Visit report: drive-systems supplier, servo motor for their inverter range

The customer sells inverters and motors as a set to builders of packaging and handling machines, who bolt the motor into their own axes. They need an AC servo motor giving 17.5 Nm continuously at 3000 rpm (5.5 kW) and 69 Nm for about a second. They expect 5,000 a year. It is a mid-priced product: cost counts, but a stopped line costs their customers more.

**What it fits**
- Flange to DIN 42948 form A: 142 mm square, 130 mm pilot 3.5 mm high, four M10 screws on a 165 mm circle, driven from the motor's side.
- Shaft end 24 k6 x 50 mm, plain, with an M8 centre thread. Run-out to DIN 42955 class R.
- Inverter on 400 V mains, EnDat 2.2 encoder input, 12 V encoder supply. It trips at 110 °C in the winding.
- One M23 quick-lock cable for power and signals. After mounting, the outlet must aim forwards, backwards or to one side.

**Room and mass**
- At most 300 mm behind the flange face and 125 mm above the shaft axis, outlet included, mating plug excluded. No wider than the flange.
- At most 18 kg, so that one fitter can lift it.

**Duty**
- Constant starts and stops, and smooth creeping at low speed.
- 900 N across the middle of the shaft end and 200 N along it, for 20,000 hours at 3000 rpm.
- Air up to 40 °C, dust and splashes, IP64. No fan or cooling water.
- After a power cut it must know its position over at least 3,000 turns, with no battery to change.
- The machine holds its own load at standstill.

An IP65 version and one with separate power and encoder cables will follow, and should share the main pieces.

Our shop is a normal motor works: machining, grinding, presswork, winding, moulding, welding, coating and assembly. Foundries, forges, extruders, sheet-metal shops, sintering firms and component dealers supply the rest.

# The design

**1. The heat budget comes first**

The winding may rise 110 − 40 = 70 K. With no fan, all losses leave through body and flange, which I estimate at 4.1 W/K. The winding runs about 9 K hotter than the body, so that allows 61 × 4.1 = 250 W beside 5.5 kW of output.

An induction motor fails here. At 3% slip its rotor alone loses about 0.03 × 5,500 = 165 W. A permanent-magnet rotor loses about 20 W, so I choose magnets.

**2. A slim rotor in a long stack**

The stator is 130 mm across with a 64 mm bore and a 129.5 mm stack. Rated shear at the bore is 17.5 / (2π × 0.032² × 0.1295) = 21 kPa.

An 80 mm bore would need only 83 mm of stack for the same shear. But inertia goes with r⁴L and would rise by 56%, which hurts constant starting. The slots would also lose about 8 of their 25 mm of depth. The 300 mm of room allows the long stack.

**3. One coil on each tooth**

Eight poles and twelve slots let each coil wrap one 9 mm tooth. A distributed coil would span a pole, about 36 mm at mid-slot, and cross its neighbours. That means longer copper and taller ends.

- Four coils of 30 turns make 120 turns a phase. I expect 100 V per 1000 rpm, so 300 V at rated speed, under the 400 V supply.
- At 1.65 Nm/A, rated current is 17.5 / 1.65 = 10.6 A.
- Copper loss, hot, is about 117 W. Iron adds 91, the rotor 20 and the bearings 15: 243 W.
- 243 / 4.1 puts the body 59 K over the air. The winding sits about 9 K higher, at 108 °C.

At peak the iron saturates. In proportion, 69 Nm would take 42 A; I expect 70 A.

**4. A rotor that creeps smoothly**

Twelve slots and eight poles cog every 15°. Five rows of magnets, each turned 3° on from the last, cancel that. The 40 magnets are glued to flats on a stamped core and bound with 0.4 mm of glass tape, leaving a 0.6 mm running gap. Windows under the poles lighten the core.

**5. An extruded body, shrunk on**

A cast housing 194 mm long with 1.2° of draft would lose 4 mm of wall along its length. An aluminium extrusion has no draft, conducts well and keeps the mass down. Its corner channels give the M10 screws, their 18 mm washers and a long key a straight way in.

The stator has 0.2 mm of interference, 0.16 at the least. Heat takes 0.10 of it. The remaining 0.06 still presses with about 3 MPa, enough for some 20 times the peak torque, so no key or glue is needed.

**6. Bearings that fit through the stator**

The rotor enters from the rear with its front bearing on, so that bearing must pass the 64 mm bore. A 6206 is 62 mm across. A 6204 sits behind, 179.6 mm away.

- 900 N at mid shaft end puts 900 × 226 / 179.6 = 1,130 N on the front bearing and 230 N on the rear.
- With the rotor's weight the front carries about 1,150 N. (19,500 / 1,150)³ million turns at 3000 rpm is 27,000 hours. For the rear, with thrust and preload, I estimate 23,000. With only normal play left when hot, preload cuts these to about 20,000 and 17,000.

The rear bearing is fixed. Housing and shaft grow apart by about 0.1 mm when hot, and this keeps that movement away from the encoder; the output end takes it instead. Two nested wave springs push on the sliding front ring with 2 × 80 N/mm × 2 mm = 320 N. That exceeds the 200 N pull plus the rotor's 35 N if it hangs.

**7. The encoder and one cable**

A bought inductive encoder counts 4,096 turns by gears, so it needs no battery. It sits on a taper in the shaft and clamps in the rear cap.

The bought M23 outlet swivels through 270°. Its leads lie in a loose bow that takes up the turning. Three 2.5 mm² leads plug into a socket on the stator, and copper bars run on to the windings. The temperature sensor sits in a closed moulded well, which separates it from mains voltage. Earth has its own screw on bare metal.

**8. Keeping splashes out, and later versions in**

O-rings seal both spigots, both top ports and the front bearing's outer ring. A foam gasket seals the cover. The front bearing's contact seals close the shaft's way out. The front shield already has a 42 x 7 mm seat for the IP65 version's oil seal. The rear cap has a second port, closed by a plate until the two-cable version needs it.

**Making 5,000 a year**

- Housing: extruded 6063-T6, sawn, bored from both ends, tapped.
- Front shield and rear cap: gravity die-cast A356, T6, because their thick places would be porous from a pressure die. Fits are turned afterwards.
- Rear cover and blanking plate: die cast to size, in aluminium and zinc.
- Stator sheets: M270-35A, 370 per motor, locked into packs in a progressive die. Rotor sheets: 1 mm DC01, 130 per motor.
- End caps and terminal ring: moulded PPS-GF40, with every feature open to the die or a slide. Slot wedges are sawn from PPS profile.
- Slot liners: film, die cut and folded hot. Cover gasket: adhesive-backed foam, die cut. Bars: stamped copper, tinned.
- Shaft: C45, turned, knurled, induction hardened, ground between centres. Balance rings: turned aluminium.
- Bought: magnets, wire, banding tape, bearings, springs, circlips, encoder, temperature sensor, connector, stator socket, plugs, lead bush, earth lug and washer, O-rings, dowels and screws.

**Assembly and service**

1. Fit end caps and liners to the stator pack. Wind the coils, push in the wedges, fit terminal ring, bars, socket and sensor, then impregnate.
2. Heat the housing to 160 °C, which opens it by 0.43 mm, and lower it over the stator. Press in the dowels.
3. Screw on the front shield with its springs and O-rings.
4. Press balance rings and sheets on the shaft, glue the magnets, wind the band and balance. Add the front bearing, then the rear cap with its bearing, pressed on by the inner ring.
5. Guide rotor and cap in from the rear, against the magnets' pull. Fit four M5 screws.
6. Feed the connector's leads down through their bush, and screw on the connector and the blanking plate. Fit earth lug, encoder and plugs. Close the cover.

For service, the cover gives access to encoder and plugs. The rotor comes out rearwards with the rear cap and both bearings. If the encoder comes off the shaft, its offset must be stored again.

**Check against the brief**

- 17.5 Nm at 3000 rpm in 40 °C air: to be tested. 108 °C against a 110 °C trip is the weakest point, and only a heat run settles it. The 4.1 W/K also counts on the machine plate that the flange is bolted to: ask the buyer for its size. If the run fails, lengthen the stack.
- 69 Nm peak: to be tested. It needs 70 A from the inverter, through contacts rated 30 A continuously, so it must stay near one second. That second also heats the copper by about 5 K, past the trip from 108 °C: get the duty cycle and work out how hot it runs, and how fast 400 V can drive 70 A.
- 400 V, EnDat 2.2, 12 V, one M23 quick-lock cable: met.
- Flange and shaft end: met, 142 mm square, 130 x 3.5 mm pilot, 165 mm circle; 24 k6 x 50 mm, M8. Run-out: to be tested on each motor.
- Length behind the flange: met, 250 mm over the cover's screw heads and 270.5 mm with the outlet aimed back, of 300.
- Height above the axis: met, 113 of 125 mm. Width: met, 142 mm.
- Outlet aimed forwards, backwards or to one side: met. It can't point straight to the other side.
- Mass: met, 14.5 kg planned; adding up the pieces gives about 16, of 18 allowed.
- Shaft loads for 20,000 hours: not shown. The rear bearing's 23,000 need its C3 play to last. Work out the hot play, and the grease's life near 99 °C; a shortfall calls for a larger rear bearing or better grease.
- Constant starts and stops, smooth creeping: to be tested. I estimate 14 kg cm² of rotor inertia.
- IP64: to be tested. The shaft exit relies on the bearing's own seals; if they leak, it needs the oil seal.
- Position over 3,000 turns without a battery: met, 4,096.
- Standstill: there is no brake, so without current the shaft coasts. The machine holds its load at standstill; ask the buyer what stops it if power fails at speed.
- Later versions: met, seal seat and second port are there. Whether the oil seal's friction fits in the 7 W left of the heat budget must be worked out. This version pays for a plate it doesn't otherwise need.
- Mid-range cost and 5,000 a year: not shown, quotes and cycle times are needed.

design.py (build123d, millimetres) builds the pieces and their assembly, and ends with product, the parts list, where each made piece names the folder of its shop programs. Its other words: bodies: what moves as one, the first standing still; joins: how the copies of a body hold; joints: a tree, each at 0 in the pose drawn; holds_by: the pair that keeps a setting, or hand, or load; flexible: thin and springy; cables: drawn only; order: each copy with the way it comes from, and how far; show: about six seconds of the product at work; stands: false if it is held, hung or bolted down; mounted: what a wall, door or bench holds; in_place: wound, tied or threaded where it sits; yearly: how many are made in a year; spec: the ratings, loads, sizes and flows of such a product; drives: what moves each axis. Part 1 of 2:

FILE: design.py
"""Self-cooled AC servo motor, 142 mm flange: 8 poles, 17.5 Nm at 3000 rpm, multiturn encoder, one swivel connector.

The motor's pieces are built about the shaft: z points to the output end, y up, x to the far side.
The connector and the blanking plate are built standing on z = 0.
"""

from functools import cache
from math import acos, asin, atan2, cos, degrees, radians, sin, tan

from build123d import *


# Body
SIDE = 142
AXIS_HEIGHT = SIDE / 2
FLAT = 83  # each side, between two corner channels
CHANNEL_LEAN, CHANNEL_R, EDGE_R = 10, 26, 1
SHIELD_LEN, HOUSING_LEN, CAP_LEN, COVER_T = 17, 194, 33, 5
TIE_X, TIE_Y = 64.5, 36  # the M5 screws that hold the shields
LEAD_IN = 0.5
EDGE_BREAK = 0.3  # on the cut edges of front shield and housing
DRAFT, CORE_DRAFT = 1.2, 2  # castings, outside and inside
CLEAR = {3: 3.4, 5: 5.5}
PITCH = {3: 0.5, 4: 0.7, 5: 0.8, 8: 1.25}
TAP_DRILL = {3: 2.5, 4: 3.3, 5: 4.2, 8: 6.8}

# Flange to DIN 42948 form A, for four M10 socket screws on ISO 7092 washers (18 across); the ears' backs are milled flat
PILOT_D, PILOT_H = 130, 3.5
MOUNT_PCD, MOUNT_D = 165, 12
EAR_T, EAR_R = 11.5, 10
NOTCH_W, NOTCH_DEPTH = 13, 6.5
NOTCH_DRAFT = 3  # the die's halves shut on each other where a notch opens to the side
DISH_D, DISH_DEPTH = 114, 2  # a hub on the shaft's shoulder clears the dish by its depth
SEAL_SEAT, LIP_T, LIP_GAP = (42, 7), 2, 0.3  # takes the oil seal DIN 3760 30 x 42 x 7 of the IP65 version, empty here

# Spigots, turned to g6 for the housing's H7 bores, and their O-rings
REGISTER_D, SPIGOT_PLAY, SPIGOT_LEN, SPIGOT_BORE = 131, 0.04, 9, 123
MOUTH_D, MOUTH_LEN = 133, 2.8  # the housing's 20 degree lead-in for the rings
BODY_RING_BORE, BODY_CORD, BODY_RING_D = 125, 2, 128  # stretched 2.4 % onto the groove's root
RING_GROOVE_AT, RING_GROOVE_W = 3.3, 2.7
FRONT_DOWEL, REAR_DOWEL = (27, -66), (36, -64.5)  # the rear one stands in the solid boss of a cover screw
DOWEL_D, DOWEL_LEN, DOWEL_IN, DOWEL_HOLE, DOWEL_ROOM = 3, 10, 6, 3.1, 5
WEB, RIB_T, RIBS, CAST_R, ROOT_R = 4, 3.5, 8, 2, 1.5

# Housing
EXTRUDED_BORE, STATOR_SEAT = 127, 130
TIE_THREAD, TIE_DRILL = 17, 20

# Bearings (bore, outside, width) and circlips (groove diameter, groove width, thickness, back, lug)
FRONT_BEARING, REAR_BEARING = (30, 62, 16), (20, 47, 14)
FRONT_INNER_D, REAR_INNER_D = 40.3, 28.6
FRONT_BALLS, REAR_BALLS = (9, 9.5), (8, 7.9)  # number, diameter
FRONT_CLIP = (28.6, 1.6, 1.5, 3.5, 5)  # DIN 471 30 x 1.5
REAR_CLIP = (19, 1.3, 1.2, 2.6, 4)  # DIN 471 20 x 1.2
BORE_CLIP = (49.5, 1.85, 1.75, 4.4, 6.4)  # DIN 472 47 x 1.75
# Two nested wave springs: their preload outweighs the rated pull and the hanging rotor together
SPRING_OD, SPRING_ID, SPRING_T, WAVES, SPRINGS = 61, 51, 0.7, 3, 2  # 80 N/mm each
SPRING_FREE, SPRING_ROOM, SPRING_SQUEEZE, PRELOAD = 4.4, 2.4, 0.4, 320  # of the pair
SEAT_CORD, SEAT_GROOVE_D = 2, 65.4  # an O-ring seals the sliding outer ring and keeps it from creeping round
HUB_WALL, FRONT_HUB_END, FRONT_RIB_END, REAR_HUB_LEN, REAR_RIB_H = 4.5, 31, 21, 21, 6
SHOULDER_BORE, SHOULDER_AT, REAR_RIBS = 40, 3, range(45, 316, 45)

# Rear cap and cover
CAP_TAPER = 0.5  # draft over the cap's length; its top stays level
POCKET_AT, POCKET_R, POCKET_EDGE_R = 10, 6, 1.5
COVER_SCREW_X, COVER_SCREW_Y, RECESS_R, RECESS_DEPTH, COVER_EDGE_R = 36, 63.5, 6, 2, 1
PORT_X, PORT_AT, PORT_SCREWS = 19, 13.5, 20
CAP_WALL, ROOM_R, BOSS_R = 5, 3, 5
PORT_D, PORT_STEP, PORT_BORE, PORT_DEPTH = 16, 2.7, 15, 12  # the step carries the lead bush
PORT_THREAD, PORT_DRILL, PORT_RIB = 6.5, 7.5, (6.5, 10, 28)  # rib: width, depth, length
COVER_THREAD, COVER_DRILL = 8, 10
WINDOW_PLAY, WELL_HOLE = 1.5, 11  # in the web, round the stator's socket and the sensor's well
EARTH_AT, EARTH_BOSS, EARTH_H, EARTH_THREAD, EARTH_DRILL = (-28, 42), 10, 13, 8.5, 10
COVER_WALL, COVER_LAND, PAD_R, COVER_LIP, LIP_H, LIP_PLAY, LIP_DRAFT = 2.5, 1.2, 2.5, 2, 1.5, 0.9, 5
GASKET_T, GASKET_GROOVE, GASKET_ROOM = 2, 1.35, 0.15  # foam, squeezed by a third with 170 N, which doesn't bow the cover

# Blanking plate and connector
PLATE_SIDE, PLATE_H, PLATE_EAR, PLATE_R, PLATE_RECESS_R = 27, 6, 3.5, 3, 3.4
BASE_SIDE, BASE_H, BASE_EAR, BASE_R, BASE_RECESS_R = 25.5, 9.5, 2.5, 2.5, 3
ELBOW_D, BARREL_H, BARREL_W, BARREL_TOP, RIDGE_W = 24, 28, 25, 41, 10.5
BARREL_BACK, BARREL_END, COLLAR_LEN, COLLAR_PROUD, MOUTH = 8.5, 24, 2, 0.9, 46
BARREL_SEAM, SEAM_W = 5.5, 0.3  # across the ridge
SLEEVE_D = 23  # M23 x 1, quick lock
PORT_RING_D, PORT_CORD, PORT_GROOVE = 18, 1.5, (17.7, 21.9, 1.15)  # groove: inside, outside, depth
PORT_PILOT, PILOT_LEN, PLATE_CORE, PLATE_WALL = 15.7, 1.5, 11.5, 2.5
NECK_D, NECK_H, NECK_BORE, ELBOW_BORE, INSERT_D, INSERT_FROM, INSERT_TO = 20, 15, 13.5, 18, 19, 18, 33
POWER_PINS = [(5.5, -3), (2, -6), (-2, -6), (-5.5, -3)]  # U, V, W, earth
BRAKE_PINS = [(-6.5, 2), (6.5, 2)]  # spare in this version
SIGNAL_AT, SIGNAL_PCD, PIN_END = 3, 4.6, 42

# Stator: 12 slots, one coil on each tooth. 120 turns a phase give 100 V at 1000 rpm and 1.65 Nm/A, with 0.51 ohm between phases.
SHEET, SHEETS = 0.35, 370
STACK = SHEET * SHEETS
SLOTS, STATOR_BORE = 12, 64
STATOR_SHRINK = 0.2  # 0.16 at the least; heat takes 0.10 of it at full load, and the rest holds 20 times the peak torque
TOOTH_W, TOOTH_ROOT, TOOTH_NECK, TIP_T = 9, 59.5, 34.6, 1
SLOT_MOUTH = 4.6  # for a winding needle 4 wide with a 2.2 bore; the coils leave it a lane of 4.3
LOCK_R, LOCK_D, LOCK_H, LOCKS = 56.5, 2, 0.2, 6  # half-shears, by which the die locks each sheet to the last
PEG_R, PEG_D, PEG_PLAY, PEG_LEN, PEGS = 61.4, 2, 0.1, 3, 6  # the pegs that place the end caps, behind the teeth, where the flux parts
PEG_TRAVEL = 0.6  # their holes are radial slots, which centre and clock a cap however it has shrunk
# Insulation to the iron: 3.4 through air and 4 along surfaces at the least, before the resin
LINER_T, LINER_PLAY, LINER_PROUD, LINER_R = 0.25, 0.05, 4, 0.8
WEDGE_BACK, WEDGE_W, WEDGE_FIN, WEDGE_PROUD = 35.5, 8, 1.2, 12.5  # back: from the axis
END_CAP_D, END_CAP_BORE, END_CAP_H, END_CAP_WALL, BRIDGE_H, BRIDGE_R, MOULD_DRAFT = 125, 65.2, 13, 2, 6, 1.6, 0.6
WALL_R, GROOVE_R, GROOVE_RIM = 59.9, 61.3, 63.2  # the caps' outer wall: its inside, and the grooves round the rear one
CHEEK_T, BLEND_R, SLIT_R = 1.8, 0.9, 0.7  # the caps' inner wall; bridges and slits end in a radius of half the wall
ROOT_BEVEL = 0.6  # fills the corners of the rear one's grooves
GROOVE_AT, GROOVE_PITCH, GROOVE_W, SLIT_W, CLOCK_W = 6.5, 4, 2.2, 4.2, 4
WIRE_D, WIRE_PITCH, WIRE_R = 1.8, 1.9, 2.5  # the pitch is the wire with its enamel
LAYERS, FIRST_TURN = (12, 10, 6, 2), 57.7  # turns a layer; the first turn's distance from the axis
PHASES, FIRST_TOOTH = 3, -30
TAIL_R, START_ANGLE, FINISH_ANGLE, TAIL_OUT = 55.5, 6, -10.5, 1.5  # where a coil's wire comes and goes, from its tooth
RING_T, SKIRT_T, SKIRT_PLAY, SKIRT_LEN, FENCE_T, FENCE_H = 2, 1.4, 0.15, 14, 1.4, 2.5  # the terminal ring
BAR_T, BAR_W, BAR_HOLE, BAR_PLAY = 1, 5, 1.9, 0.3
HEADER_R, HEADER_PITCH, HEADER_H, HEADER_PIN_OUT = 46.5, 7.62, 18, 0.8  # the stator's socket
POWER_PLUG, POWER_PLUG_IN, POWER_PLUG_OUT = (22, 7.5), 12, 8
HEADER_PIN_IN, CRIMP_SUNK = 8, 4  # how far a pin enters its contact, and a lead the plug
SENSOR_D, SENSOR_LEN = 4, 12
WELL_R, WELL_TOOTH, WELL_D, WELL_BORE, WELL_FLOOR, WELL_OUT = 53.5, -60, 7.6, 4.3, 1, 2  # shuts the sensor off from the winding

# Rotor: 8 poles, five rows of magnets, each turned on by a fifth of the cogging period
POLES, ROWS, SKEW = 8, 5, 3
CORE_AF, CORE_BORE, NIB_H = 54, 32, 1
CORE_TIGHT = 0.06  # the seat has a straight knurl that stands 0.15 proud, and is drawn plain
LIGHTENING = [(19, -2.5), (23.5, -4)]  # half a window under each pole, which lowers the inertia
MAGNET_W, MAGNET_T, MAGNET_LEN, MAGNET_PLAY, BAND_T = 20, 4, 25.3, 0.2, 0.4
CORE_SHEET, ROW_LEN = 1, 26  # each row's pack is counted to its height within half a sheet, so it is always longer than its magnets
CORE_LEN = ROWS * ROW_LEN
CORE_SHEETS = round(CORE_LEN / CORE_SHEET)
BALANCE_D, BALANCE_T, BALANCE_HUB, BALANCE_RECESS = 58, 6, 4, 51

# Shaft end to DIN 748, 24 k6 x 50, smooth, with a DIN 332 M8 centre thread
END_D, END_FIT, END_LEN = 24, 0.01, 50
END_THREAD, END_DRILL, END_SINK, TAPER_SINK = 19, 25, 11, 10  # 60 degree centres
COLLAR_D, NECK_SHAFT_D, CORE_SEAT_OVER = 37, 26, 9
FRONT_FIT, REAR_FIT = 0.012, 0.007  # m5; and k5, which leaves the fixed bearing the play it needs to bear thrust
RELIEF_W, RELIEF_DEPTH, RELIEF_R = 2, 0.3, 0.4  # DIN 509 E
TAPER_D, TAPER, TAPER_DEPTH, TAPER_THREAD, TAPER_DRILL = 9.25, 0.1, 12.5, 22, 25  # the encoder's 1:10 taper

# Encoder
ENCODER_D, ENCODER_SEAT_LEN, ENCODER_GAP, ENCODER_CASE_D, ENCODER_LEN = 65, 14, 1.5, 61, 22
ENCODER_RING, ENCODER_HUB_D, ENCODER_TAPER_LEN, ENCODER_SCREW_AT = (3, 12), 14, 11, 10
BOARD_D, BOARD_T, SOCKET_H = 57, 1.6, 4
DATA_SOCKET, SENSOR_SOCKET = ((0, 19), (12, 5)), ((19, 8), (5, 5))  # middle, plug's size
PLUG_IN, PLUG_OUT, PLUG_WALL = 3, 4.8, 0.9
LATCH_W, LATCH_H, LATCH_AT, LATCH_LEN = 2, 0.4, 1, 1.5  # the nose that catches in the socket's window
ENCODER_CHIPS = [((-17, 2), (11, 11, 1.4)), ((-3, -18), (8, 8, 1)), ((14, -13), (5, 6, 1.6)), ((-15, -14), (4, 5, 1.6))]

# Leads and screws (size, length)
LEAD_D, HARNESS_D, SENSOR_LEAD_D, SENSOR_PAIR = 3, 4.5, 1.5, 1.6  # pair: the sensor leads' spacing
BUSH_BORE, BUSH_FLANGE, BUSH_PLAY = 13, 1, 0.2
NECK_LEADS, NECK_HARNESS = [(-4.5, 1), (-1.7, 4), (1.7, 4), (4.5, 1)], (0, -4)  # where they lie in the connector's neck
LEAD_TURN, GATHER_Y, HARNESS_RISE = (45, 37), 46, 13  # corners of their ways through the cap
LUG_D, LUG_T, LUG_BARREL = 8, 0.8, (9, 15, 4.6)  # barrel: from, to, across
EARTH_WASHER = (4.3, 9, 0.5)  # DIN 137 M4, pressed flat
TIE_SCREW, COVER_SCREW, PORT_SCREW, EARTH_SCREW, ENCODER_SCREW = (5, 25), (3, 10), (3, 8), (4, 8), (5, 30)
CAP_HEADS = {3: (5.5, 2.5), 4: (7, 3), 5: (8.5, 4)}  # ISO 4762: head, key
BUTTON_HEAD = (5.7, 1.65, 2)  # ISO 7380 M3: head, height, key

# Places along the shaft, from the flange face
Z_HOUSING = -SHIELD_LEN
Z_CAP = Z_HOUSING - HOUSING_LEN
Z_COVER = Z_CAP - CAP_LEN
Z_PORT = Z_CAP - PORT_AT
Z_WEB = -DISH_DEPTH - WEB
Z_SEAL = -DISH_DEPTH - SEAL_SEAT[1]
Z_SPRING = Z_SEAL - LIP_T
Z_FRONT_BEARING = Z_SPRING - SPRING_ROOM - FRONT_BEARING[2]
Z_SEAT_RING = Z_FRONT_BEARING + FRONT_BEARING[2] / 2
Z_REAR_BEARING = Z_CAP + SHOULDER_AT
Z_STACK = -47
Z_STACK_END = Z_STACK - STACK
Z_CORE_END = Z_STACK - CORE_LEN
Z_REGISTER = Z_HOUSING - SPIGOT_LEN - 0.5  # the floor of the front spigot's bore
Z_SHAFT_END = Z_REAR_BEARING - 4

DOWN = (0, 0, -1)
STANDING = (Align.CENTER, Align.CENTER, Align.MIN)
HANGING = (Align.CENTER, Align.CENTER, Align.MAX)
FLIP = Rot(180, 0, 0)
CORNERS = [(1, 1), (-1, 1), (-1, -1), (1, -1)]


def slope(length, angle):
    return length * tan(radians(angle))


def turned(x, y, angle):
    a = radians(angle)
    return x * cos(a) - y * sin(a), x * sin(a) + y * cos(a)


def mirrored(side):
    return [*side, *[(x, -y, *radius) for x, y, *radius in side[::-1]]]


REAR_TIES = [(i * TIE_X, j * TIE_Y) for i, j in CORNERS]
FRONT_TIES = REAR_TIES + [(i * TIE_Y, j * TIE_X) for i, j in CORNERS]
MOUNT_HOLES = [turned(MOUNT_PCD / 2, 0, 45 + 90 * k) for k in range(4)]
COVER_SCREWS = [(i * COVER_SCREW_X, j * COVER_SCREW_Y) for i, j in CORNERS]
PORT_HOLES = [(i * PORT_SCREWS / 2, j * PORT_SCREWS / 2) for i, j in CORNERS]
TOP_HOLES = [(side * PORT_X + x, z - PORT_AT) for side in (1, -1) for x, z in PORT_HOLES]  # x and z on the cap


# ---- Sketches that several pieces share


def bend(before, corner, after, r):
    """Where an arc of radius r that rounds the corner begins and ends, and the way it heads there."""
    come, go = (corner - before).normalized(), (after - corner).normalized()
    reach = r * tan(acos(come.dot(go)) / 2) if r else 0
    return (corner - come * reach, come), (corner + go * reach, go)


def stations(corners):
    """Points and headings along a line through corners (point, radius): its ends, and both ends of each bend."""
    points = [point for point, _ in corners]
    bends = [end for k in range(1, len(points) - 1) for end in bend(*points[k - 1:k + 2], corners[k][1])]
    return [(points[0], (points[1] - points[0]).normalized()), *bends, (points[-1], (points[-1] - points[-2]).normalized())]


def line_through(marks):
    """Straights and tangent arcs in turn, from station to station."""
    steps = [(k, a, way, b) for k, ((a, way), (b, _)) in enumerate(zip(marks, marks[1:])) if (b - a).length > 1e-6]
    return Wire([Edge.make_tangent_arc(a, way, b) if k % 2 else Edge.make_line(a, b) for k, a, way, b in steps])


def shape(corners, plane=Plane.XY):
    """A polygon through corners (x, y) or (x, y, radius)."""
    loop = [(Vector(c[0], c[1]), c[2] if len(c) > 2 else 0) for c in corners]
    marks = stations([loop[-1], *loop, loop[0]])[1:-1]
    face = Face(line_through([marks[-1], *marks]))
    return plane * (face if face.normal_at().Z > 0 else -face)


def lathe(corners):
    """Half a section (r, z), to revolve about z."""
    return shape(corners, Plane.XZ)


def tapped(size, thread, drill, sink=True):
    """Half the section of a blind tapped hole that goes down from z = 0."""
    r, core = size / 2, TAP_DRILL[size] / 2
    mouth = [(r + 0.3, 0), (r, -0.3)] if sink else [(r, 0)]
    return [(0, 0), *mouth, (r, -thread), (core, -thread), (core, -drill), (0, -drill - slope(core, 31))]


def drilled(d, depth):
    """Half the section of a blind, chamfered hole that goes down from z = 0."""
    return [(0, 0), (d / 2 + 0.3, 0), (d / 2, -0.3), (d / 2, -depth), (0, -depth - slope(d / 2, 31))]


def reamed(d, depth):
    """The same, with the pilot drill's hole running on under the reamer's."""
    pilot = d / 2 - 0.1
    return [*drilled(d, depth)[:-1], (pilot, -depth), (pilot, -depth - 1), (0, -depth - 1 - slope(pilot, 31))]


def solid_of(corners):
    """What half a section (r, z) sweeps about z."""
    with BuildPart() as p:
        revolve(lathe(corners), Axis.Z)
    return p.part


def channels(inset=0):
    """The four corner channels, which leave room for the mounting screws and their key."""
    lean, far = radians(CHANNEL_LEAN), SIDE / 2 + 5
    root = (FLAT / 2 + SIDE / 2 * tan(lean)) / (1 + tan(lean)) - inset / (cos(lean) + sin(lean))
    mouth = root - (far - root) * tan(lean)
    one = shape([(root, root, CHANNEL_R + inset), (far, mouth), (far, far), (mouth, far)])
    return [one.rotate(Axis.Z, 90 * k) for k in range(4)]


def outline(inset=0):
    """The body's section."""
    with BuildSketch() as sk:
        with Locations((0, inset / 2)):
            Rectangle(SIDE - 2 * inset, SIDE - inset)
        add(channels(inset), mode=Mode.SUBTRACT)
        fillet([v for v in sk.vertices() if max(abs(v.X), abs(v.Y)) > SIDE / 2 - 1], EDGE_R)
    return sk.face()


def corner_cuts(x, y, r, size=30):
    """Four cuts that reach in from the corners and end, with radius r, round the screws at (+-x, +-y)."""
    with BuildSketch() as sk:
        with GridLocations(2 * (x - r) + size, 2 * (y - r) + size, 2, 2):
            RectangleRounded(size, size, r)
    return sk.sketch


def grown(face, amount):
    return Face(face.outer_wire().offset_2d(amount))


@cache
def cap_rim():
    """The outline at which the rear cap meets its cover."""
    with BuildSketch() as sk:
        add(outline(CAP_TAPER))
        add(corner_cuts(TIE_X, TIE_Y, POCKET_R + slope(CAP_LEN - POCKET_AT, DRAFT)), mode=Mode.SUBTRACT)
        corners = sk.vertices(Select.LAST)
        fillet([v for v in corners if outline(CAP_TAPER).outer_wire().distance_to(v) < 0.01], POCKET_EDGE_R)
    return sk.face()


@cache
def cap_room():
    """The room inside that rim, between the bosses of the cover screws."""
    with BuildSketch() as sk:
        add(grown(cap_rim(), -CAP_WALL))
        add(corner_cuts(COVER_SCREW_X, COVER_SCREW_Y, BOSS_R), mode=Mode.SUBTRACT)
    return grown(grown(sk.face(), -ROOM_R), ROOM_R)


def spigot(face, way):
    """The outside of a shield's spigot with its O-ring groove, from the joint face to the tip."""
    r, groove = (REGISTER_D - SPIGOT_PLAY) / 2, BODY_RING_D / 2
    steps = [(r, 0), (r, RING_GROOVE_AT), (groove, RING_GROOVE_AT), (groove, RING_GROOVE_AT + RING_GROOVE_W),
             (r, RING_GROOVE_AT + RING_GROOVE_W), (r, SPIGOT_LEN - LEAD_IN), (r - LEAD_IN, SPIGOT_LEN)]
    return [(radius, face + way * z) for radius, z in steps]


def ribs(hub_r, z, angles):
    """The feet of radial ribs from a bearing hub out to the spigot."""
    inner, outer = hub_r - 1, SPIGOT_BORE / 2 + 1.5
    with BuildSketch(Plane.XY.offset(z)) as sk:
        with Locations([Rot(0, 0, a) * Pos((inner + outer) / 2, 0) for a in angles]):
            Rectangle(outer - inner, RIB_T)
    return sk.sketch


def pocket(faces, depth, way, draft):
    """Cutters for cast recesses: they widen from their floors, whose edges are rounded."""
    with BuildPart() as p:
        extrude(faces, depth, dir=(0, 0, way), taper=-draft)
        fillet(p.edges().group_by(Axis.Z)[0 if way > 0 else -1], ROOT_R)
    return p.part


# ---- Body


def notches(grow=0):
    """The eight notches that sink the front screws below the flange face, as wide as their floors."""
    with BuildSketch() as sk:
        with PolarLocations(0, 4):
            with Locations((TIE_X + NOTCH_W / 2, TIE_Y), (TIE_X + NOTCH_W / 2, -TIE_Y)):
                SlotCenterToCenter(NOTCH_W, NOTCH_W + 2 * grow)
    return sk.sketch


def notch_cuts():
    return pocket(Pos(0, 0, -NOTCH_DEPTH) * notches(), NOTCH_DEPTH + 2, 1, NOTCH_DRAFT)


def flange_blank(length):
    with BuildPart() as p:
        with BuildSketch():
            RectangleRounded(SIDE, SIDE, EAR_R)
        extrude(amount=-length, taper=DRAFT)
    return p.part


def front_shield_body():
    """The front shield before its holes are drilled and its edges broken."""
    seat, lip, hub = FRONT_BEARING[1] / 2, FRONT_BEARING[0] / 2 + LIP_GAP, FRONT_BEARING[1] / 2 + HUB_WALL
    seal, groove, tip = SEAL_SEAT[0] / 2, SEAT_GROOVE_D / 2, -SHIELD_LEN - SPIGOT_LEN
    groove_from, groove_to = Z_SEAT_RING - RING_GROOVE_W / 2, Z_SEAT_RING + RING_GROOVE_W / 2
    wall_foot = SPIGOT_BORE / 2 - slope(Z_WEB - tip, CORE_DRAFT)
    hub_foot = hub + slope(FRONT_HUB_END + Z_WEB, CORE_DRAFT)
    with BuildPart() as p:
        add(flange_blank(SHIELD_LEN))
        extrude([Pos(0, 0, -EAR_T) * channel for channel in channels()], SHIELD_LEN, dir=DOWN, mode=Mode.SUBTRACT)
        Hole(BODY_RING_D / 2 - 1)
        revolve(lathe([
            (lip, Z_SEAL), (seal, Z_SEAL), (seal, -DISH_DEPTH - LEAD_IN), (seal + LEAD_IN, -DISH_DEPTH),
            (DISH_D / 2 - 1, -DISH_DEPTH, CAST_R), (DISH_D / 2, PILOT_H),
            (PILOT_D / 2 - LEAD_IN, PILOT_H), (PILOT_D / 2, PILOT_H - LEAD_IN), (PILOT_D / 2, -1),
            *spigot(-SHIELD_LEN, -1), (SPIGOT_BORE / 2, tip), (wall_foot, Z_WEB, CAST_R),
            (hub_foot, Z_WEB, CAST_R), (hub, -FRONT_HUB_END), (seat + LEAD_IN, -FRONT_HUB_END), (seat, LEAD_IN - FRONT_HUB_END),
            (seat, groove_from), (groove, groove_from), (groove, groove_to), (seat, groove_to), (seat, Z_SPRING), (lip, Z_SPRING)]), Axis.Z)
        extrude(ribs(hub, Z_WEB, [360 / RIBS * (k + 0.5) for k in range(RIBS)]), FRONT_RIB_END + Z_WEB, dir=DOWN, taper=CORE_DRAFT)
        fillet(p.edges(Select.NEW), ROOT_R)
        add(notch_cuts(), mode=Mode.SUBTRACT)
    return p.part


def rims(part, z):
    """The outer edges of the faces that lie at z."""
    return [edge for face in part.faces().filter_by(Plane.XY).filter_by_position(Axis.Z, z - 0.01, z + 0.01) for edge in face.outer_wire().edges()]


def make_front_shield():
    """Cast flange with the floating bearing's seat. Origin: the flange face."""
    with BuildPart() as p:
        add(front_shield_body())
        ears = [edge for edge in rims(p.part, -EAR_T) if edge.distance_to((0, 0, -EAR_T)) > SIDE / 2 + EAR_R]
        chamfer([*rims(p.part, 0), *ears, *rims(p.part, -SHIELD_LEN)], EDGE_BREAK)
        with Locations([Pos(x, y) * face for x, y in MOUNT_HOLES for face in (Location(), Pos(0, 0, -EAR_T) * FLIP)]):
            CounterSinkHole(MOUNT_D / 2, MOUNT_D / 2 + EDGE_BREAK, EAR_T, 90)
        with Locations(FRONT_TIES):
            Hole(CLEAR[5] / 2, SHIELD_LEN)
        with Locations(Pos(*FRONT_DOWEL, -SHIELD_LEN) * FLIP):
            add(solid_of(drilled(DOWEL_HOLE, DOWEL_ROOM)), mode=Mode.SUBTRACT)
    return p.part


def make_housing():
    """Extruded and bored; the stator stops on the shoulder that the boring leaves. Origin: its front face."""
    register, seat, rough = REGISTER_D / 2, STATOR_SEAT / 2, EXTRUDED_BORE / 2
    shoulder, seat_end, depth = Z_STACK - Z_HOUSING, Z_STACK_END - Z_HOUSING - 1, Z_HOUSING - Z_REGISTER
    with BuildPart() as p:
        Box(SIDE, SIDE, HOUSING_LEN, align=HANGING)
        chamfer(p.edges().filter_by(Plane.XY), EDGE_BREAK)  # the flats' ends; the channels run on flush in shield and cap
        extrude(outline(), HOUSING_LEN, dir=DOWN, mode=Mode.INTERSECT)
        revolve(lathe([
            (0, 0), (MOUTH_D / 2, 0), (register, -MOUTH_LEN), (register, -depth), (rough, -depth),
            (rough, shoulder), (seat, shoulder), (seat, seat_end), (register, seat_end - 2),
            (register, MOUTH_LEN - HOUSING_LEN), (MOUTH_D / 2, -HOUSING_LEN), (0, -HOUSING_LEN)]), Axis.Z, mode=Mode.SUBTRACT)
        for face, ties, dowel_at in ((Location(), FRONT_TIES, FRONT_DOWEL), (Pos(0, 0, -HOUSING_LEN) * FLIP, REAR_TIES, REAR_DOWEL)):
            with Locations([Pos(x, y) * face for x, y in ties]):
                add(solid_of(tapped(5, TIE_THREAD, TIE_DRILL)), mode=Mode.SUBTRACT)
            with Locations(Pos(*dowel_at) * face):
                add(solid_of(reamed(DOWEL_D, DOWEL_IN)), mode=Mode.SUBTRACT)
    return p.part


def windows():
    """Where the stator's socket and the sensor's well come through the cap's web."""
    length, width = (size + 2 * (PLUG_WALL + WINDOW_PLAY) for size in POWER_PLUG)
    with BuildSketch() as sk:
        with Locations(HEADER):
            RectangleRounded(length, width, CAST_R)
        with Locations(WELL_AT):
            Circle(WELL_HOLE / 2)
    return sk.sketch


def rear_cap_body():
    """The rear cap before its holes."""
    seat, hub, boss = REAR_BEARING[1] / 2, REAR_BEARING[1] / 2 + HUB_WALL, ENCODER_D / 2 + WEB
    groove, clip_at, step = BORE_CLIP[0] / 2, SHOULDER_AT + REAR_BEARING[2], SHOULDER_AT - WEB
    (rib_w, rib_depth, rib_len), post = PORT_RIB, EARTH_BOSS / 2
    with BuildPart() as p:
        loft([outline(), Pos(0, 0, -CAP_LEN) * outline(CAP_TAPER)], ruled=True)
        extrude(Pos(0, 0, -POCKET_AT) * corner_cuts(TIE_X, TIE_Y, POCKET_R), CAP_LEN, dir=DOWN, taper=-DRAFT, mode=Mode.SUBTRACT)
        fillet([e for e in p.edges(Select.NEW) if e.bounding_box().size.Z > CAP_LEN / 2], POCKET_EDGE_R)
        add(pocket(Pos(0, 0, -WEB) * grown(cap_room(), -slope(CAP_LEN - WEB, CORE_DRAFT)), CAP_LEN, -1, CORE_DRAFT), mode=Mode.SUBTRACT)
        with BuildSketch(Plane.XY.offset(-WEB)):  # ribs behind the top wall take the connector's screws
            with Locations([(x, SIDE / 2 - 1 - rib_depth / 2) for x in {x for x, _ in TOP_HOLES}]):
                RectangleRounded(rib_w + 1, rib_depth, 2)
        extrude(amount=WEB - rib_len, taper=DRAFT)
        with Locations(EARTH_AT):
            add(solid_of([(0, 0), (post + 2, 0), (post + 2, -WEB), (post, -WEB, ROOT_R), (post - slope(EARTH_H - WEB, CORE_DRAFT), -EARTH_H), (0, -EARTH_H)]))
        revolve(lathe([(SPIGOT_BORE / 2 - 0.4, 0, ROOT_R), (SPIGOT_BORE / 2 - 3, 0), (SPIGOT_BORE / 2 - 3, -1), (REGISTER_D / 2, -1),
                       *spigot(0, 1), (SPIGOT_BORE / 2, SPIGOT_LEN)]), Axis.Z)
        Hole(ENCODER_D / 2, WEB)
        revolve(lathe([
            (seat + LEAD_IN, REAR_HUB_LEN), (seat, REAR_HUB_LEN - LEAD_IN), (seat, clip_at + BORE_CLIP[1]),
            (groove, clip_at + BORE_CLIP[1]), (groove, clip_at), (seat, clip_at), (seat, SHOULDER_AT),
            (SHOULDER_BORE / 2, SHOULDER_AT), (SHOULDER_BORE / 2, step), (ENCODER_D / 2, step),
            (ENCODER_D / 2, LEAD_IN - ENCODER_SEAT_LEN), (ENCODER_D / 2 + LEAD_IN, -ENCODER_SEAT_LEN),
            (boss, -ENCODER_SEAT_LEN), (boss + 0.5, -WEB, CAST_R), (boss + 4, -WEB), (boss + 4, 0),
            (boss + 1, 0, CAST_R), (boss - 2, SHOULDER_AT, CAST_R),
            (hub + slope(REAR_HUB_LEN - SHOULDER_AT, CORE_DRAFT), SHOULDER_AT, CAST_R), (hub, REAR_HUB_LEN)]), Axis.Z)
        extrude(ribs(hub, 0, REAR_RIBS), REAR_RIB_H, taper=CORE_DRAFT)
        extrude(windows(), WEB, dir=DOWN, taper=-CORE_DRAFT, mode=Mode.SUBTRACT)
    return p.part


def make_rear_cap():
    """Cast rear shield: fixed bearing, encoder seat and the room for the leads. Origin: its joint face."""
    top = Plane((0, SIDE / 2, 0), x_dir=(1, 0, 0), z_dir=(0, 1, 0))
    with BuildPart() as p:
        add(rear_cap_body())
        with Locations(REAR_TIES):
            Hole(CLEAR[5] / 2, POCKET_AT + 1)
        with Locations(REAR_DOWEL):
            add(solid_of(drilled(DOWEL_HOLE, DOWEL_ROOM)), mode=Mode.SUBTRACT)
        with Locations([Pos(x, y, -CAP_LEN) * FLIP for x, y in COVER_SCREWS]):
            add(solid_of(tapped(3, COVER_THREAD, COVER_DRILL)), mode=Mode.SUBTRACT)
        with Locations(Pos(*EARTH_AT, -EARTH_H) * FLIP):
            add(solid_of(tapped(4, EARTH_THREAD, EARTH_DRILL)), mode=Mode.SUBTRACT)
        with Locations([top * Pos(x, -z) for x, z in TOP_HOLES]):
            add(solid_of(tapped(3, PORT_THREAD, PORT_DRILL)), mode=Mode.SUBTRACT)
        with Locations([top * Pos(side * PORT_X, PORT_AT) for side in (1, -1)]):
            CounterSinkHole(PORT_D / 2, PORT_D / 2 + 0.3, PORT_STEP, 90)
            Hole(PORT_BORE / 2, PORT_DEPTH)
    return p.part


def gasket_groove():
    """Its outer edge runs inside the screws, so that they clamp metal on metal and no hole passes the gasket."""
    with BuildSketch() as sk:
        add(grown(cap_rim(), -COVER_LAND))
        add(corner_cuts(COVER_SCREW_X, COVER_SCREW_Y, PAD_R), mode=Mode.SUBTRACT)
    return grown(grown(sk.face(), -1), 1)


def make_rear_cover():
    """Die-cast lid over the encoder; its lip holds the gasket. Origin: its joint face."""
    lip = grown(cap_room(), -LIP_PLAY)
    with BuildPart() as p:
        extrude(cap_rim(), COVER_T, dir=DOWN, taper=CORE_DRAFT)
        fillet(p.edges().group_by(Axis.Z)[0], COVER_EDGE_R - 0.3)
        extrude(Pos(0, 0, RECESS_DEPTH - COVER_T) * corner_cuts(COVER_SCREW_X, COVER_SCREW_Y, RECESS_R), COVER_T,
                dir=DOWN, taper=-CORE_DRAFT, mode=Mode.SUBTRACT)
        extrude(gasket_groove(), GASKET_GROOVE, dir=DOWN, mode=Mode.SUBTRACT)
        extrude(Pos(0, 0, -GASKET_GROOVE) * lip, GASKET_GROOVE + LIP_H, dir=(0, 0, 1), taper=LIP_DRAFT)
        fillet(p.edges().filter_by_position(Axis.Z, -GASKET_GROOVE - 0.01, 0.01 - GASKET_GROOVE), 0.5)
        floor = grown(grown(lip, -COVER_LIP - LEAD_IN - ROOM_R), ROOM_R)
        add(pocket(Pos(0, 0, COVER_WALL - COVER_T) * floor, COVER_T, 1, LIP_DRAFT), mode=Mode.SUBTRACT)
        with Locations(COVER_SCREWS):
            Hole(CLEAR[3] / 2)
    return p.part


def make_cover_gasket():
    """Its adhesive back keeps it in the cover's groove."""
    with BuildPart() as p:
        with BuildSketch():
            add(grown(gasket_groove(), -GASKET_ROOM))
            add(grown(cap_room(), GASKET_ROOM - LIP_PLAY), mode=Mode.SUBTRACT)
        extrude(amount=GASKET_T)
    return p.part


def port_groove():
    inside, outside, depth = PORT_GROOVE
    return lathe([(inside / 2, 0), (outside / 2, 0), (outside / 2, depth), (inside / 2, depth)])


def port_pilot():
    r = PORT_PILOT / 2
    return lathe([(0, 0), (r, 0), (r - 0.05, LEAD_IN - PILOT_LEN), (r - LEAD_IN, -PILOT_LEN), (0, -PILOT_LEN)])


def make_blanking_plate():
    """Closes the port that two-cable versions use for their encoder socket."""
    with BuildPart() as p:
        with BuildSketch():
            RectangleRounded(PLATE_SIDE, PLATE_SIDE, PLATE_R)
        extrude(amount=PLATE_H, taper=CORE_DRAFT)
        fillet(p.edges().group_by(Axis.Z)[-1], 0.4)
        extrude(Pos(0, 0, PLATE_EAR) * corner_cuts(PORT_SCREWS / 2, PORT_SCREWS / 2, PLATE_RECESS_R, 10), PLATE_H,
                taper=-CORE_DRAFT, mode=Mode.SUBTRACT)
        revolve(port_pilot(), Axis.Z)
        revolve(port_groove(), Axis.Z, mode=Mode.SUBTRACT)
        revolve(lathe([(0, -PILOT_LEN), (PLATE_CORE / 2 + 0.3, -PILOT_LEN), (PLATE_CORE / 2, PLATE_H - PLATE_WALL, 1),
                       (0, PLATE_H - PLATE_WALL)]), Axis.Z, mode=Mode.SUBTRACT)
        with Locations(PORT_HOLES):
            Cone(CLEAR[3] / 2 - slope(PLATE_EAR, DRAFT), CLEAR[3] / 2, PLATE_EAR, align=STANDING, mode=Mode.SUBTRACT)
    return p.part


# ---- Stator


def slot_side(play=0):
    """Both ends of a tooth's flank, in the slot that lies along +x."""
    return [turned(r, TOOTH_W / 2 + play, -180 / SLOTS) for r in (TOOTH_NECK + 2 * play, TOOTH_ROOT - 1.3 * play)]


def slot_corners():
    """The whole slot, open into the bore."""
    return mirrored([(STATOR_BORE / 2 - 1, -SLOT_MOUTH / 2), (STATOR_BORE / 2 + TIP_T, -SLOT_MOUTH / 2), *slot_side()])


SLOT_ANGLES = [360 / SLOTS * (k + 0.5) for k in range(SLOTS)]
LOCK_PLACES = [turned(LOCK_R, 0, 360 / SLOTS + 360 / LOCKS * k) for k in range(LOCKS)]
PEG_PLACES = [turned(PEG_R, 0, 360 / PEGS * k) for k in range(PEGS)]


def slots():
    return [shape(slot_corners()).rotate(Axis.Z, a) for a in SLOT_ANGLES]


def make_stator_lamination():
    with BuildPart() as p:
        with BuildSketch():
            Circle((STATOR_SEAT + STATOR_SHRINK) / 2)
            Circle(STATOR_BORE / 2, mode=Mode.SUBTRACT)
            add(slots(), mode=Mode.SUBTRACT)
            with PolarLocations(PEG_R, PEGS):
                SlotCenterToCenter(PEG_TRAVEL, PEG_D, mode=Mode.SUBTRACT)
        extrude(amount=SHEET)
        with Locations(LOCK_PLACES):
            Cylinder(LOCK_D / 2, SHEET + LOCK_H, align=STANDING)
            Cylinder(LOCK_D / 2, LOCK_H, align=STANDING, mode=Mode.SUBTRACT)
    return p.part


def liner_corners():
    """The edges and folds of a liner's outer face; its lips lie under the tooth tips, right up to the mouth."""
    lip = (STATOR_BORE / 2 + TIP_T + LINER_T, -SLOT_MOUTH / 2 - LINER_T + LINER_PLAY)
    return [Vector(corner) for corner in mirrored([lip, *slot_side(LINER_PLAY)])]


def make_slot_liner():
    """Folded polyester film between coil and iron; it laps the end caps' bridges. Origin: on the motor's axis, at its rear end."""
    with BuildPart() as p:
        with BuildSketch():
            with BuildLine():
                FilletPolyline(*liner_corners(), radius=LINER_R)
                offset(amount=LINER_T, side=Side.LEFT)
            make_face()
        extrude(amount=STACK + 2 * LINER_PROUD)
    return p.part


def wedge_section():
    lip, fold, bottom = liner_corners()[:3]
    way = (fold - lip).normalized()
    nose = lip + Vector(-way.Y, way.X) * LINER_T
    wing = nose + way * ((WEDGE_W / 2 + nose.Y) / -way.Y)
    return shape(mirrored([(nose.X, nose.Y, 0.4), (wing.X, wing.Y, 0.4), (WEDGE_BACK, wing.Y, 0.4), (WEDGE_BACK, -WEDGE_FIN / 2, 0.6),
                           (bottom.X - 2 * LINER_T, -WEDGE_FIN / 2, 0.4)]))


def make_slot_wedge():
    """Its head shuts the slot on the liner's lips, and its fin parts the two phases in it, coil ends too. Origin: as the liner's."""
    with BuildPart() as p:
        extrude(wedge_section(), STACK + 2 * WEDGE_PROUD)
    return p.part


def bridge_hollows():
    """Core an end cap's bridges out from below, to an even wall; they also clear the first sheet's half-shears."""
    inner, outer = END_CAP_BORE / 2 + END_CAP_WALL + 1, LOCK_R + LOCK_D
    with BuildPart() as p:
        with BuildSketch():
            with PolarLocations((inner + outer) / 2, SLOTS):
                RectangleRounded(outer - inner, TOOTH_W - 2 * END_CAP_WALL, 1)
        extrude(amount=BRIDGE_H - END_CAP_WALL, taper=CORE_DRAFT)
    return p.part


def mouths():
    """Part an end cap's inner wall into cheeks with the outline of the tooth tips; they run out into the blends of the bridges."""
    bore, tip, neck = (Vector(corner) for corner in slot_corners()[:3])
    run_out = neck + (tip - neck).normalized() * BLEND_R / 2
    one = shape(mirrored([(bore.X, bore.Y), (tip.X, tip.Y), (run_out.X, run_out.Y), (run_out.X + BLEND_R, bore.Y)]))
    return [one.rotate(Axis.Z, a) for a in SLOT_ANGLES]


def end_cap(outside):
    """A moulded ring that carries the coil ends over the teeth; outside: the corners (r, z) of its outer wall, from the stack up."""
    bore, wall, half, height = END_CAP_BORE / 2, CHEEK_T, TOOTH_W / 2, outside[-1][1]
    lean, peg = slope(END_CAP_H, MOULD_DRAFT), (PEG_D - PEG_PLAY) / 2
    with BuildPart() as p:
        revolve(lathe([(WALL_R, 0), *outside, (WALL_R + slope(height, MOULD_DRAFT), height)]), Axis.Z)
        revolve(lathe([(bore, 0), (bore + wall, 0), (bore + wall - lean, END_CAP_H), (bore + lean, END_CAP_H)]), Axis.Z)
        bridge = shape([(-half, 0), (half, 0), (half - 0.07, BRIDGE_H, BRIDGE_R), (0.07 - half, BRIDGE_H, BRIDGE_R)], Plane.YZ.offset(bore + wall / 2))
        extrude([bridge.rotate(Axis.Z, 360 / SLOTS * k) for k in range(SLOTS)], WALL_R + LEAD_IN - bore - wall / 2)
        fillet(p.edges(Select.NEW).filter_by_position(Axis.Z, 1, BRIDGE_H + 1), BLEND_R)
        extrude(mouths(), END_CAP_H, taper=-MOULD_DRAFT, mode=Mode.SUBTRACT)
        add(bridge_hollows(), mode=Mode.SUBTRACT)
        with Locations(PEG_PLACES):
            add(solid_of([(0, 0), (peg, 0), (peg - 0.03, LEAD_IN - PEG_LEN), (peg - LEAD_IN, -PEG_LEN), (0, -PEG_LEN)]))
    return p.part


def make_coil_end_cap():
    """The front one. Origin: the face that lies on the stack."""
    rim, wall = END_CAP_D / 2, WALL_R + END_CAP_WALL
    return end_cap([(rim, 0), (rim - 0.05, END_CAP_WALL), (wall, END_CAP_WALL), (wall - slope(END_CAP_H, MOULD_DRAFT), END_CAP_H)])


COILS = SLOTS // PHASES
COIL_SPAN = -360 / COILS  # from one coil of a phase to its next
TEETH = [FIRST_TOOTH + 360 / SLOTS * k for k in range(PHASES)]  # where U, V and W start
GROOVES = [GROOVE_AT + GROOVE_PITCH * k for k in range(PHASES)]  # their heights behind the stack
GROOVE_RIB = GROOVE_PITCH - GROOVE_W
WALL_H = GROOVES[-1] + GROOVE_W / 2 + GROOVE_RIB
STARTS = [turned(TAIL_R, 0, tooth + START_ANGLE) for tooth in TEETH]
STAR_ANGLE = TEETH[1] - COIL_SPAN + FINISH_ANGLE
STAR_HOLES = [turned(TAIL_R, 0, k * 360 / SLOTS) for k in (-1, 0, 1)]
HEADER = Rot(0, 0, TEETH[1] + START_ANGLE) * Pos(HEADER_R, 0) * Rot(0, 0, 90)
HEADER_PINS = [turned(HEADER_R, k * HEADER_PITCH, TEETH[1] + START_ANGLE) for k in (-1, 0, 1)]
WELL_AT = turned(WELL_R, 0, WELL_TOOTH)


def grooved_wall():
    """The wiring cap's outside (r, height): a rib under and over each phase's groove."""
    corners, below, draft = [(GROOVE_RIM, 0), (GROOVE_RIM, END_CAP_WALL - 0.1)], END_CAP_WALL, 0.1
    for top in (*(h - GROOVE_W / 2 for h in GROOVES), WALL_H):
        over = top - GROOVE_RIB
        corners += [(GROOVE_R + ROOT_BEVEL, below), (GROOVE_R, below + ROOT_BEVEL), (GROOVE_R, over - ROOT_BEVEL), (GROOVE_R + ROOT_BEVEL, over),
                    (GROOVE_RIM, over + draft), (GROOVE_RIM, top - draft)]
        below = top
    return [*corners, (GROOVE_R, WALL_H)]


def slit(width, floor):
    """Cuts the outer wall on +x, down to a floor that lies so far behind the stack."""
    half, lean = width / 2, slope(WALL_H, MOULD_DRAFT)
    side = [(-floor - WALL_H, -half - lean), (-floor, -half, SLIT_R)]
    with BuildPart() as p:
        extrude(shape([(y, z, *radius) for z, y, *radius in mirrored(side)], Plane.YZ.offset(WALL_R - 0.5)), GROOVE_RIM - WALL_R + 1)
    return p.part


def make_wiring_cap():
    """The rear end cap. The needle draws each link out through a slit, lays it taut in its phase's groove, and comes in through
    another slit at the next coil. Origin: the face that lies on the stack."""
    aside = (SLIT_W - GROOVE_W) / 2
    with BuildPart() as p:
        with Locations(FLIP):
            add(end_cap(grooved_wall()))
        for tooth, height in zip(TEETH, GROOVES):
            leaves = [Rot(0, 0, tooth + COIL_SPAN * k + FINISH_ANGLE) * Pos(0, -aside) for k in range(COILS - 1)]
            comes = [Rot(0, 0, tooth + COIL_SPAN * k + START_ANGLE) * Pos(0, aside) for k in range(1, COILS)]
            with Locations(leaves + comes):
                add(slit(SLIT_W, height - GROOVE_W / 2 + 0.1), mode=Mode.SUBTRACT)
        add(slit(CLOCK_W, GROOVES[-1]), mode=Mode.SUBTRACT)  # the notch that clocks the terminal ring
    return p.part


def coil_section():
    """Corners (distance from the axis, distance from the tooth) of a coil's side; each layer lies in the hollows of the one below."""
    half, rise = WIRE_PITCH / 2, WIRE_PITCH * sin(radians(60))
    outer = [FIRST_TURN - half * k for k in range(len(LAYERS))]
    corners = [(outer[0] + half, 0), (outer[0] + half, half), (outer[-1] + half / 2, WIRE_PITCH + rise * (len(LAYERS) - 1))]
    for k in reversed(range(len(LAYERS))):
        inner = outer[k] - WIRE_PITCH * (LAYERS[k] - 1)
        corners += [(inner - half / 2, WIRE_PITCH + rise * k), (inner - half, WIRE_PITCH + rise * (k - 1) if k else 0)]
    return corners


def coil():
    """30 turns round the tooth on +x, drawn as one body"""
    lining = LINER_PLAY + LINER_T
    y, low, high, r = TOOTH_W / 2 + lining, -BRIDGE_H, STACK + BRIDGE_H, BRIDGE_R + lining
    former = [(y, STACK / 2), (y, high), (-y, high), (-y, low), (y, low), (y, STACK / 2)]
    with BuildPart() as p:
        sweep(shape([(x, y + out) for x, out in coil_section()], Plane.XY.offset(STACK / 2)),
              line_through(stations([(Vector(FIRST_TURN, *corner), r) for corner in former])))
    return p.part


def wire(marks):
    """A length of the winding's wire along stations."""
    with BuildPart() as p:
        with BuildSketch(Plane(marks[0][0], z_dir=marks[0][1])):
            Circle(WIRE_D / 2)
        sweep(path=line_through(marks))
    return p.part

def link(height):
    """From the finish of the coil on +x, round the groove at that height, to the start of the next."""
    lying = GROOVE_R + WIRE_D / 2
    reach = (lying - WIRE_R) * cos(asin(WIRE_R / (lying - WIRE_R)))  # where the bend into the groove begins
    swing = degrees(asin(WIRE_R / (lying - WIRE_R)))
    halves = []
    for angle, way in ((FINISH_ANGLE, -1), (COIL_SPAN + START_ANGLE, 1)):
        out, rising = Vector(turned(1, 0, angle)), Vector(DOWN)
        corners = [(out * TAIL_R, 0), (out * TAIL_R + rising * height, WIRE_R), (out * reach + rising * height, 0)]
        halves.append([*stations(corners), (Vector(*turned(lying, 0, angle + way * swing), -height), Vector(turned(0, way, angle + way * swing)))])
    leaving, coming = halves[0], [(point, -way) for point, way in halves[1][::-1]]
    return wire([*leaving, leaving[-1], coming[0], *coming])


def phase_winding(height):
    """One wire, needle-wound on four teeth a quarter turn apart; its ends stand up through the terminal ring. Origin: the stack's rear face."""
    tail = WALL_H + RING_T + BAR_T + TAIL_OUT
    with BuildPart() as p:
        with PolarLocations(0, COILS):
            add(coil())
        with Locations([Rot(0, 0, COIL_SPAN * k) for k in range(COILS - 1)]):
            add(link(height))
        with Locations([turned(TAIL_R, 0, angle) for angle in (START_ANGLE, FINISH_ANGLE - COIL_SPAN)]):
            Cylinder(WIRE_D / 2, tail, align=HANGING)
    return p.part


def make_phase_winding_u():
    return phase_winding(GROOVES[0])


def make_phase_winding_v():
    return phase_winding(GROOVES[1])


def make_phase_winding_w():
    return phase_winding(GROOVES[2])


def bar_span(k):
    """From phase k's pin of the socket to the start of its winding."""
    return Vector(STARTS[k]) - Vector(HEADER_PINS[k])


def bar_place(k):
    span = bar_span(k)
    return Pos(Vector(HEADER_PINS[k]) + span / 2) * Rot(0, 0, degrees(atan2(span.Y, span.X)))


def bar_outline(k, grow=0):
    with BuildSketch() as sk:
        SlotCenterToCenter(bar_span(k).length, BAR_W + 2 * grow)
    return sk.face()


def star_outline(grow=0):
    pitch = 360 / SLOTS
    with BuildSketch() as sk:
        with BuildLine():
            arc = CenterArc((0, 0), TAIL_R, -pitch, 2 * pitch)
        SlotArc(arc, BAR_W + 2 * grow)
    return sk.face()


def bar_holes(k):
    return [(side * bar_span(k).length / 2, 0) for side in (1, -1)]


def bar(face, holes):
    """Flat copper, which lies in a seat of the terminal ring; the impregnating resin coats it."""
    with BuildPart() as p:
        extrude(face, BAR_T, dir=(0, 0, 1))
        with Locations(holes):
            Hole(BAR_HOLE / 2)
    return p.part


def make_star_bar():
    """Joins the three winding ends. Origin: on the motor's axis."""
    return bar(star_outline(), STAR_HOLES)


def make_phase_bar():
    """Leads U or W to the socket."""
    return bar(bar_outline(0), bar_holes(0))


def make_middle_bar():
    """Leads V to the socket."""
    return bar(bar_outline(1), bar_holes(1))


def ring_section():
    """The terminal ring's section (r, z): a skirt over the grooves, and a rim that stands on the wiring cap's inner wall."""
    bore, rim, skirt, lean = END_CAP_BORE / 2, WALL_H - END_CAP_H, GROOVE_RIM + SKIRT_PLAY, slope(SKIRT_LEN, MOULD_DRAFT)
    return [(bore, -RING_T), (skirt + SKIRT_T, -RING_T), (skirt + SKIRT_T - lean, SKIRT_LEN), (skirt + lean + 0.3, SKIRT_LEN),
            (skirt + lean, SKIRT_LEN - 1), (skirt, 0), (bore + END_CAP_WALL, 0, 0.5), (bore + END_CAP_WALL - 0.1, rim), (bore + 0.1, rim)]


def make_terminal_ring():
    """Covers the links, seats the bars between fences, carries the socket, and holds the sensor on a coil end in a shut well.
    Origin: the face that lies on the wiring cap."""
    foot, top = WALL_H - END_CAP_H, Z_CAP - WEB - WELL_OUT - Z_STACK_END + WALL_H
    well, bore, lean, hole = WELL_D / 2, WELL_BORE / 2, slope(-top, MOULD_DRAFT), GROOVE_W / 2
    with BuildPart() as p:
        revolve(lathe(ring_section()), Axis.Z)
        for grow, draft, mode in ((BAR_PLAY + FENCE_T, CORE_DRAFT, Mode.ADD), (BAR_PLAY, -CORE_DRAFT, Mode.SUBTRACT)):
            for face in (Rot(0, 0, STAR_ANGLE) * star_outline(grow), *(bar_place(k) * bar_outline(k, grow) for k in range(PHASES))):
                extrude(Pos(0, 0, -RING_T) * face, FENCE_H, dir=DOWN, taper=draft, mode=mode)
        with Locations([*STARTS, *(turned(*place, STAR_ANGLE) for place in STAR_HOLES)]):  # funnels for the wires
            add(solid_of([(0, 0), (hole + 1, 0), (hole, -1), (hole - 0.03, -RING_T), (0, -RING_T)]), mode=Mode.SUBTRACT)
        with Locations([(*place, -RING_T) for place in HEADER_PINS]):  # room for the socket's solder joints
            Cone(BAR_W / 2 - 0.5, BAR_W / 2 - 0.7, RING_T / 2, align=STANDING, mode=Mode.SUBTRACT)
        with BuildSketch():
            with Locations((WALL_R, 0)):
                Rectangle(GROOVE_RIM + SKIRT_T / 2 - WALL_R, CLOCK_W - 0.2, align=(Align.MIN, Align.CENTER))
        extrude(amount=GROOVE_RIB - 0.3, taper=CORE_DRAFT)
        with Locations(WELL_AT):
            add(solid_of([(0, foot), (well - 0.1, foot), (well, 0), (well, -RING_T), (well - lean, top), (0, top)]))
            add(solid_of([(0, foot - WELL_FLOOR), (bore, foot - WELL_FLOOR), (bore + lean + 0.05, top), (0, top)]), mode=Mode.SUBTRACT)
    return p.part


def make_stator_socket():
    """Stands on the fences, and reaches through the cap's web. Origin: its foot."""
    with BuildPart() as p:
        extrude(plug_section(POWER_PLUG, PLUG_WALL), HEADER_H, dir=DOWN)
        extrude(Pos(0, 0, POWER_PLUG_IN - HEADER_H) * plug_section(POWER_PLUG), POWER_PLUG_IN, dir=DOWN, mode=Mode.SUBTRACT)
        with Locations((0, -POWER_PLUG[1] / 2, LATCH_AT - 0.1 - HEADER_H)):
            Box(LATCH_W + 0.4, 3 * PLUG_WALL, LATCH_LEN + 0.3, align=STANDING, mode=Mode.SUBTRACT)
        with GridLocations(HEADER_PITCH, 0, PHASES, 1):
            Hole(WIRE_D / 2)
    return p.part


def make_stator_pin():
    """Runs from its bar through the socket's floor into the plug. Origin: the socket's foot."""
    r, foot, tip = WIRE_D / 2, FENCE_H + HEADER_PIN_OUT, POWER_PLUG_IN - HEADER_H - HEADER_PIN_IN
    return solid_of([(0, foot), (r, foot), (r, tip + LEAD_IN), (r / 2, tip), (0, tip)])


def make_temperature_sensor():
    with BuildPart() as p:
        Cylinder(SENSOR_D / 2, SENSOR_LEN, align=HANGING)
        fillet(p.edges().filter_by(GeomType.CIRCLE), LEAD_IN)
    return p.part


# ---- Rotor


def relief(r, z, way):
    """The undercut where a ground seat of radius r meets its shoulder at z, from the seat to the shoulder."""
    return [(r, z + way * RELIEF_W), (r - RELIEF_DEPTH, z + way * (RELIEF_W - 1)), (r - RELIEF_DEPTH, z, RELIEF_R)]


Z_COLLAR = Z_STACK + BALANCE_HUB
Z_CORE_SEAT_END = Z_CORE_END - CORE_SEAT_OVER
Z_REAR_SHOULDER = Z_REAR_BEARING + REAR_BEARING[2]
Z_FRONT_CLIP = Z_FRONT_BEARING + FRONT_BEARING[2]
FRONT_SEAT_D, REAR_SEAT_D = FRONT_BEARING[0] + FRONT_FIT, REAR_BEARING[0] + REAR_FIT
END_SEAT_D, CORE_SEAT_D = END_D + END_FIT, CORE_BORE + CORE_TIGHT


def make_shaft():
    """Origin: the shoulder of the shaft end, level with the flange face."""
    end, front, collar, core, neck, rear = (d / 2 for d in (END_SEAT_D, FRONT_SEAT_D, COLLAR_D, CORE_SEAT_D, NECK_SHAFT_D, REAR_SEAT_D))
    with BuildPart() as p:
        revolve(lathe([
            (0, END_LEN), (end - 1, END_LEN), (end, END_LEN - 1), *relief(end, 0, 1),
            (front - LEAD_IN, 0), (front, -LEAD_IN), *relief(front, Z_FRONT_BEARING, 1),
            (collar - LEAD_IN, Z_FRONT_BEARING), (collar, Z_FRONT_BEARING - LEAD_IN),
            (collar, Z_COLLAR + LEAD_IN), (collar - LEAD_IN, Z_COLLAR), *relief(core, Z_COLLAR, -1)[::-1],
            (core, Z_CORE_SEAT_END + 2), (core - LEAD_IN, Z_CORE_SEAT_END), (neck, Z_CORE_SEAT_END, 1),
            (neck, Z_REAR_SHOULDER + LEAD_IN), (neck - LEAD_IN, Z_REAR_SHOULDER), *relief(rear, Z_REAR_SHOULDER, -1)[::-1],
            (rear, Z_SHAFT_END + LEAD_IN), (rear - LEAD_IN, Z_SHAFT_END), (0, Z_SHAFT_END)]), Axis.Z)
        for (groove_d, width, *_), z in ((FRONT_CLIP, Z_FRONT_CLIP), (REAR_CLIP, Z_REAR_BEARING - REAR_CLIP[1])):
            revolve(lathe([(groove_d / 2, z), (front + 1, z), (front + 1, z + width), (groove_d / 2, z + width)]), Axis.Z, mode=Mode.SUBTRACT)
        with Locations((0, 0, END_LEN)):
            add(solid_of(tapped(8, END_THREAD, END_DRILL, sink=False)), mode=Mode.SUBTRACT)
            Cone(0, END_SINK / 2, END_SINK / 2 / tan(radians(30)), align=HANGING, mode=Mode.SUBTRACT)
        with Locations(Pos(0, 0, Z_SHAFT_END) * FLIP):
            add(solid_of(tapped(5, TAPER_THREAD, TAPER_DRILL, sink=False)), mode=Mode.SUBTRACT)
            Cone((TAPER_D - TAPER * TAPER_DEPTH) / 2, TAPER_D / 2, TAPER_DEPTH, align=HANGING, mode=Mode.SUBTRACT)
            Cone(0, TAPER_SINK / 2, TAPER_SINK / 2 / tan(radians(30)), align=HANGING, mode=Mode.SUBTRACT)
    return p.part


def core_corners():
    """The rotor sheet's outline: eight flats, with nibs between them that place the magnets."""
    flat, half = CORE_AF / 2, (MAGNET_W + MAGNET_PLAY) / 2
    return [turned(x, y, 360 / POLES * k) for k in range(POLES) for x, y in mirrored([(flat + NIB_H, -half), (flat, -half)])]


def core_windows():
    return [[turned(x, y, 360 / POLES * k) for x, y in mirrored(LIGHTENING)] for k in range(POLES)]


def make_rotor_lamination():
    with BuildPart() as p:
        with BuildSketch():
            add(shape(core_corners()))
            Circle(CORE_BORE / 2, mode=Mode.SUBTRACT)
            add([shape(corners) for corners in core_windows()], mode=Mode.SUBTRACT)
        extrude(amount=CORE_SHEET)
    return p.part


def loaf():
    """A magnet, magnetised across its thickness. Origin: on the motor's axis."""
    with BuildPart() as p:
        with BuildSketch():
            Circle(CORE_AF / 2 + MAGNET_T)
            with Locations((CORE_AF / 2 + MAGNET_T, 0)):
                Rectangle(2 * MAGNET_T, MAGNET_W, mode=Mode.INTERSECT)
        extrude(amount=MAGNET_LEN)
    return p.part


def make_magnet():
    """North on the domed face."""
    return loaf()


def make_south_magnet():
    """South on the domed face; it lies on every second flat."""
    return loaf()


def ring(bore, outside, length):
    with BuildPart() as p:
        Cylinder(outside / 2, length, align=STANDING)
        Hole(bore / 2)
    return p.part


def make_rotor_band():
    return ring(CORE_AF + 2 * MAGNET_T, CORE_AF + 2 * (MAGNET_T + BAND_T), CORE_LEN)
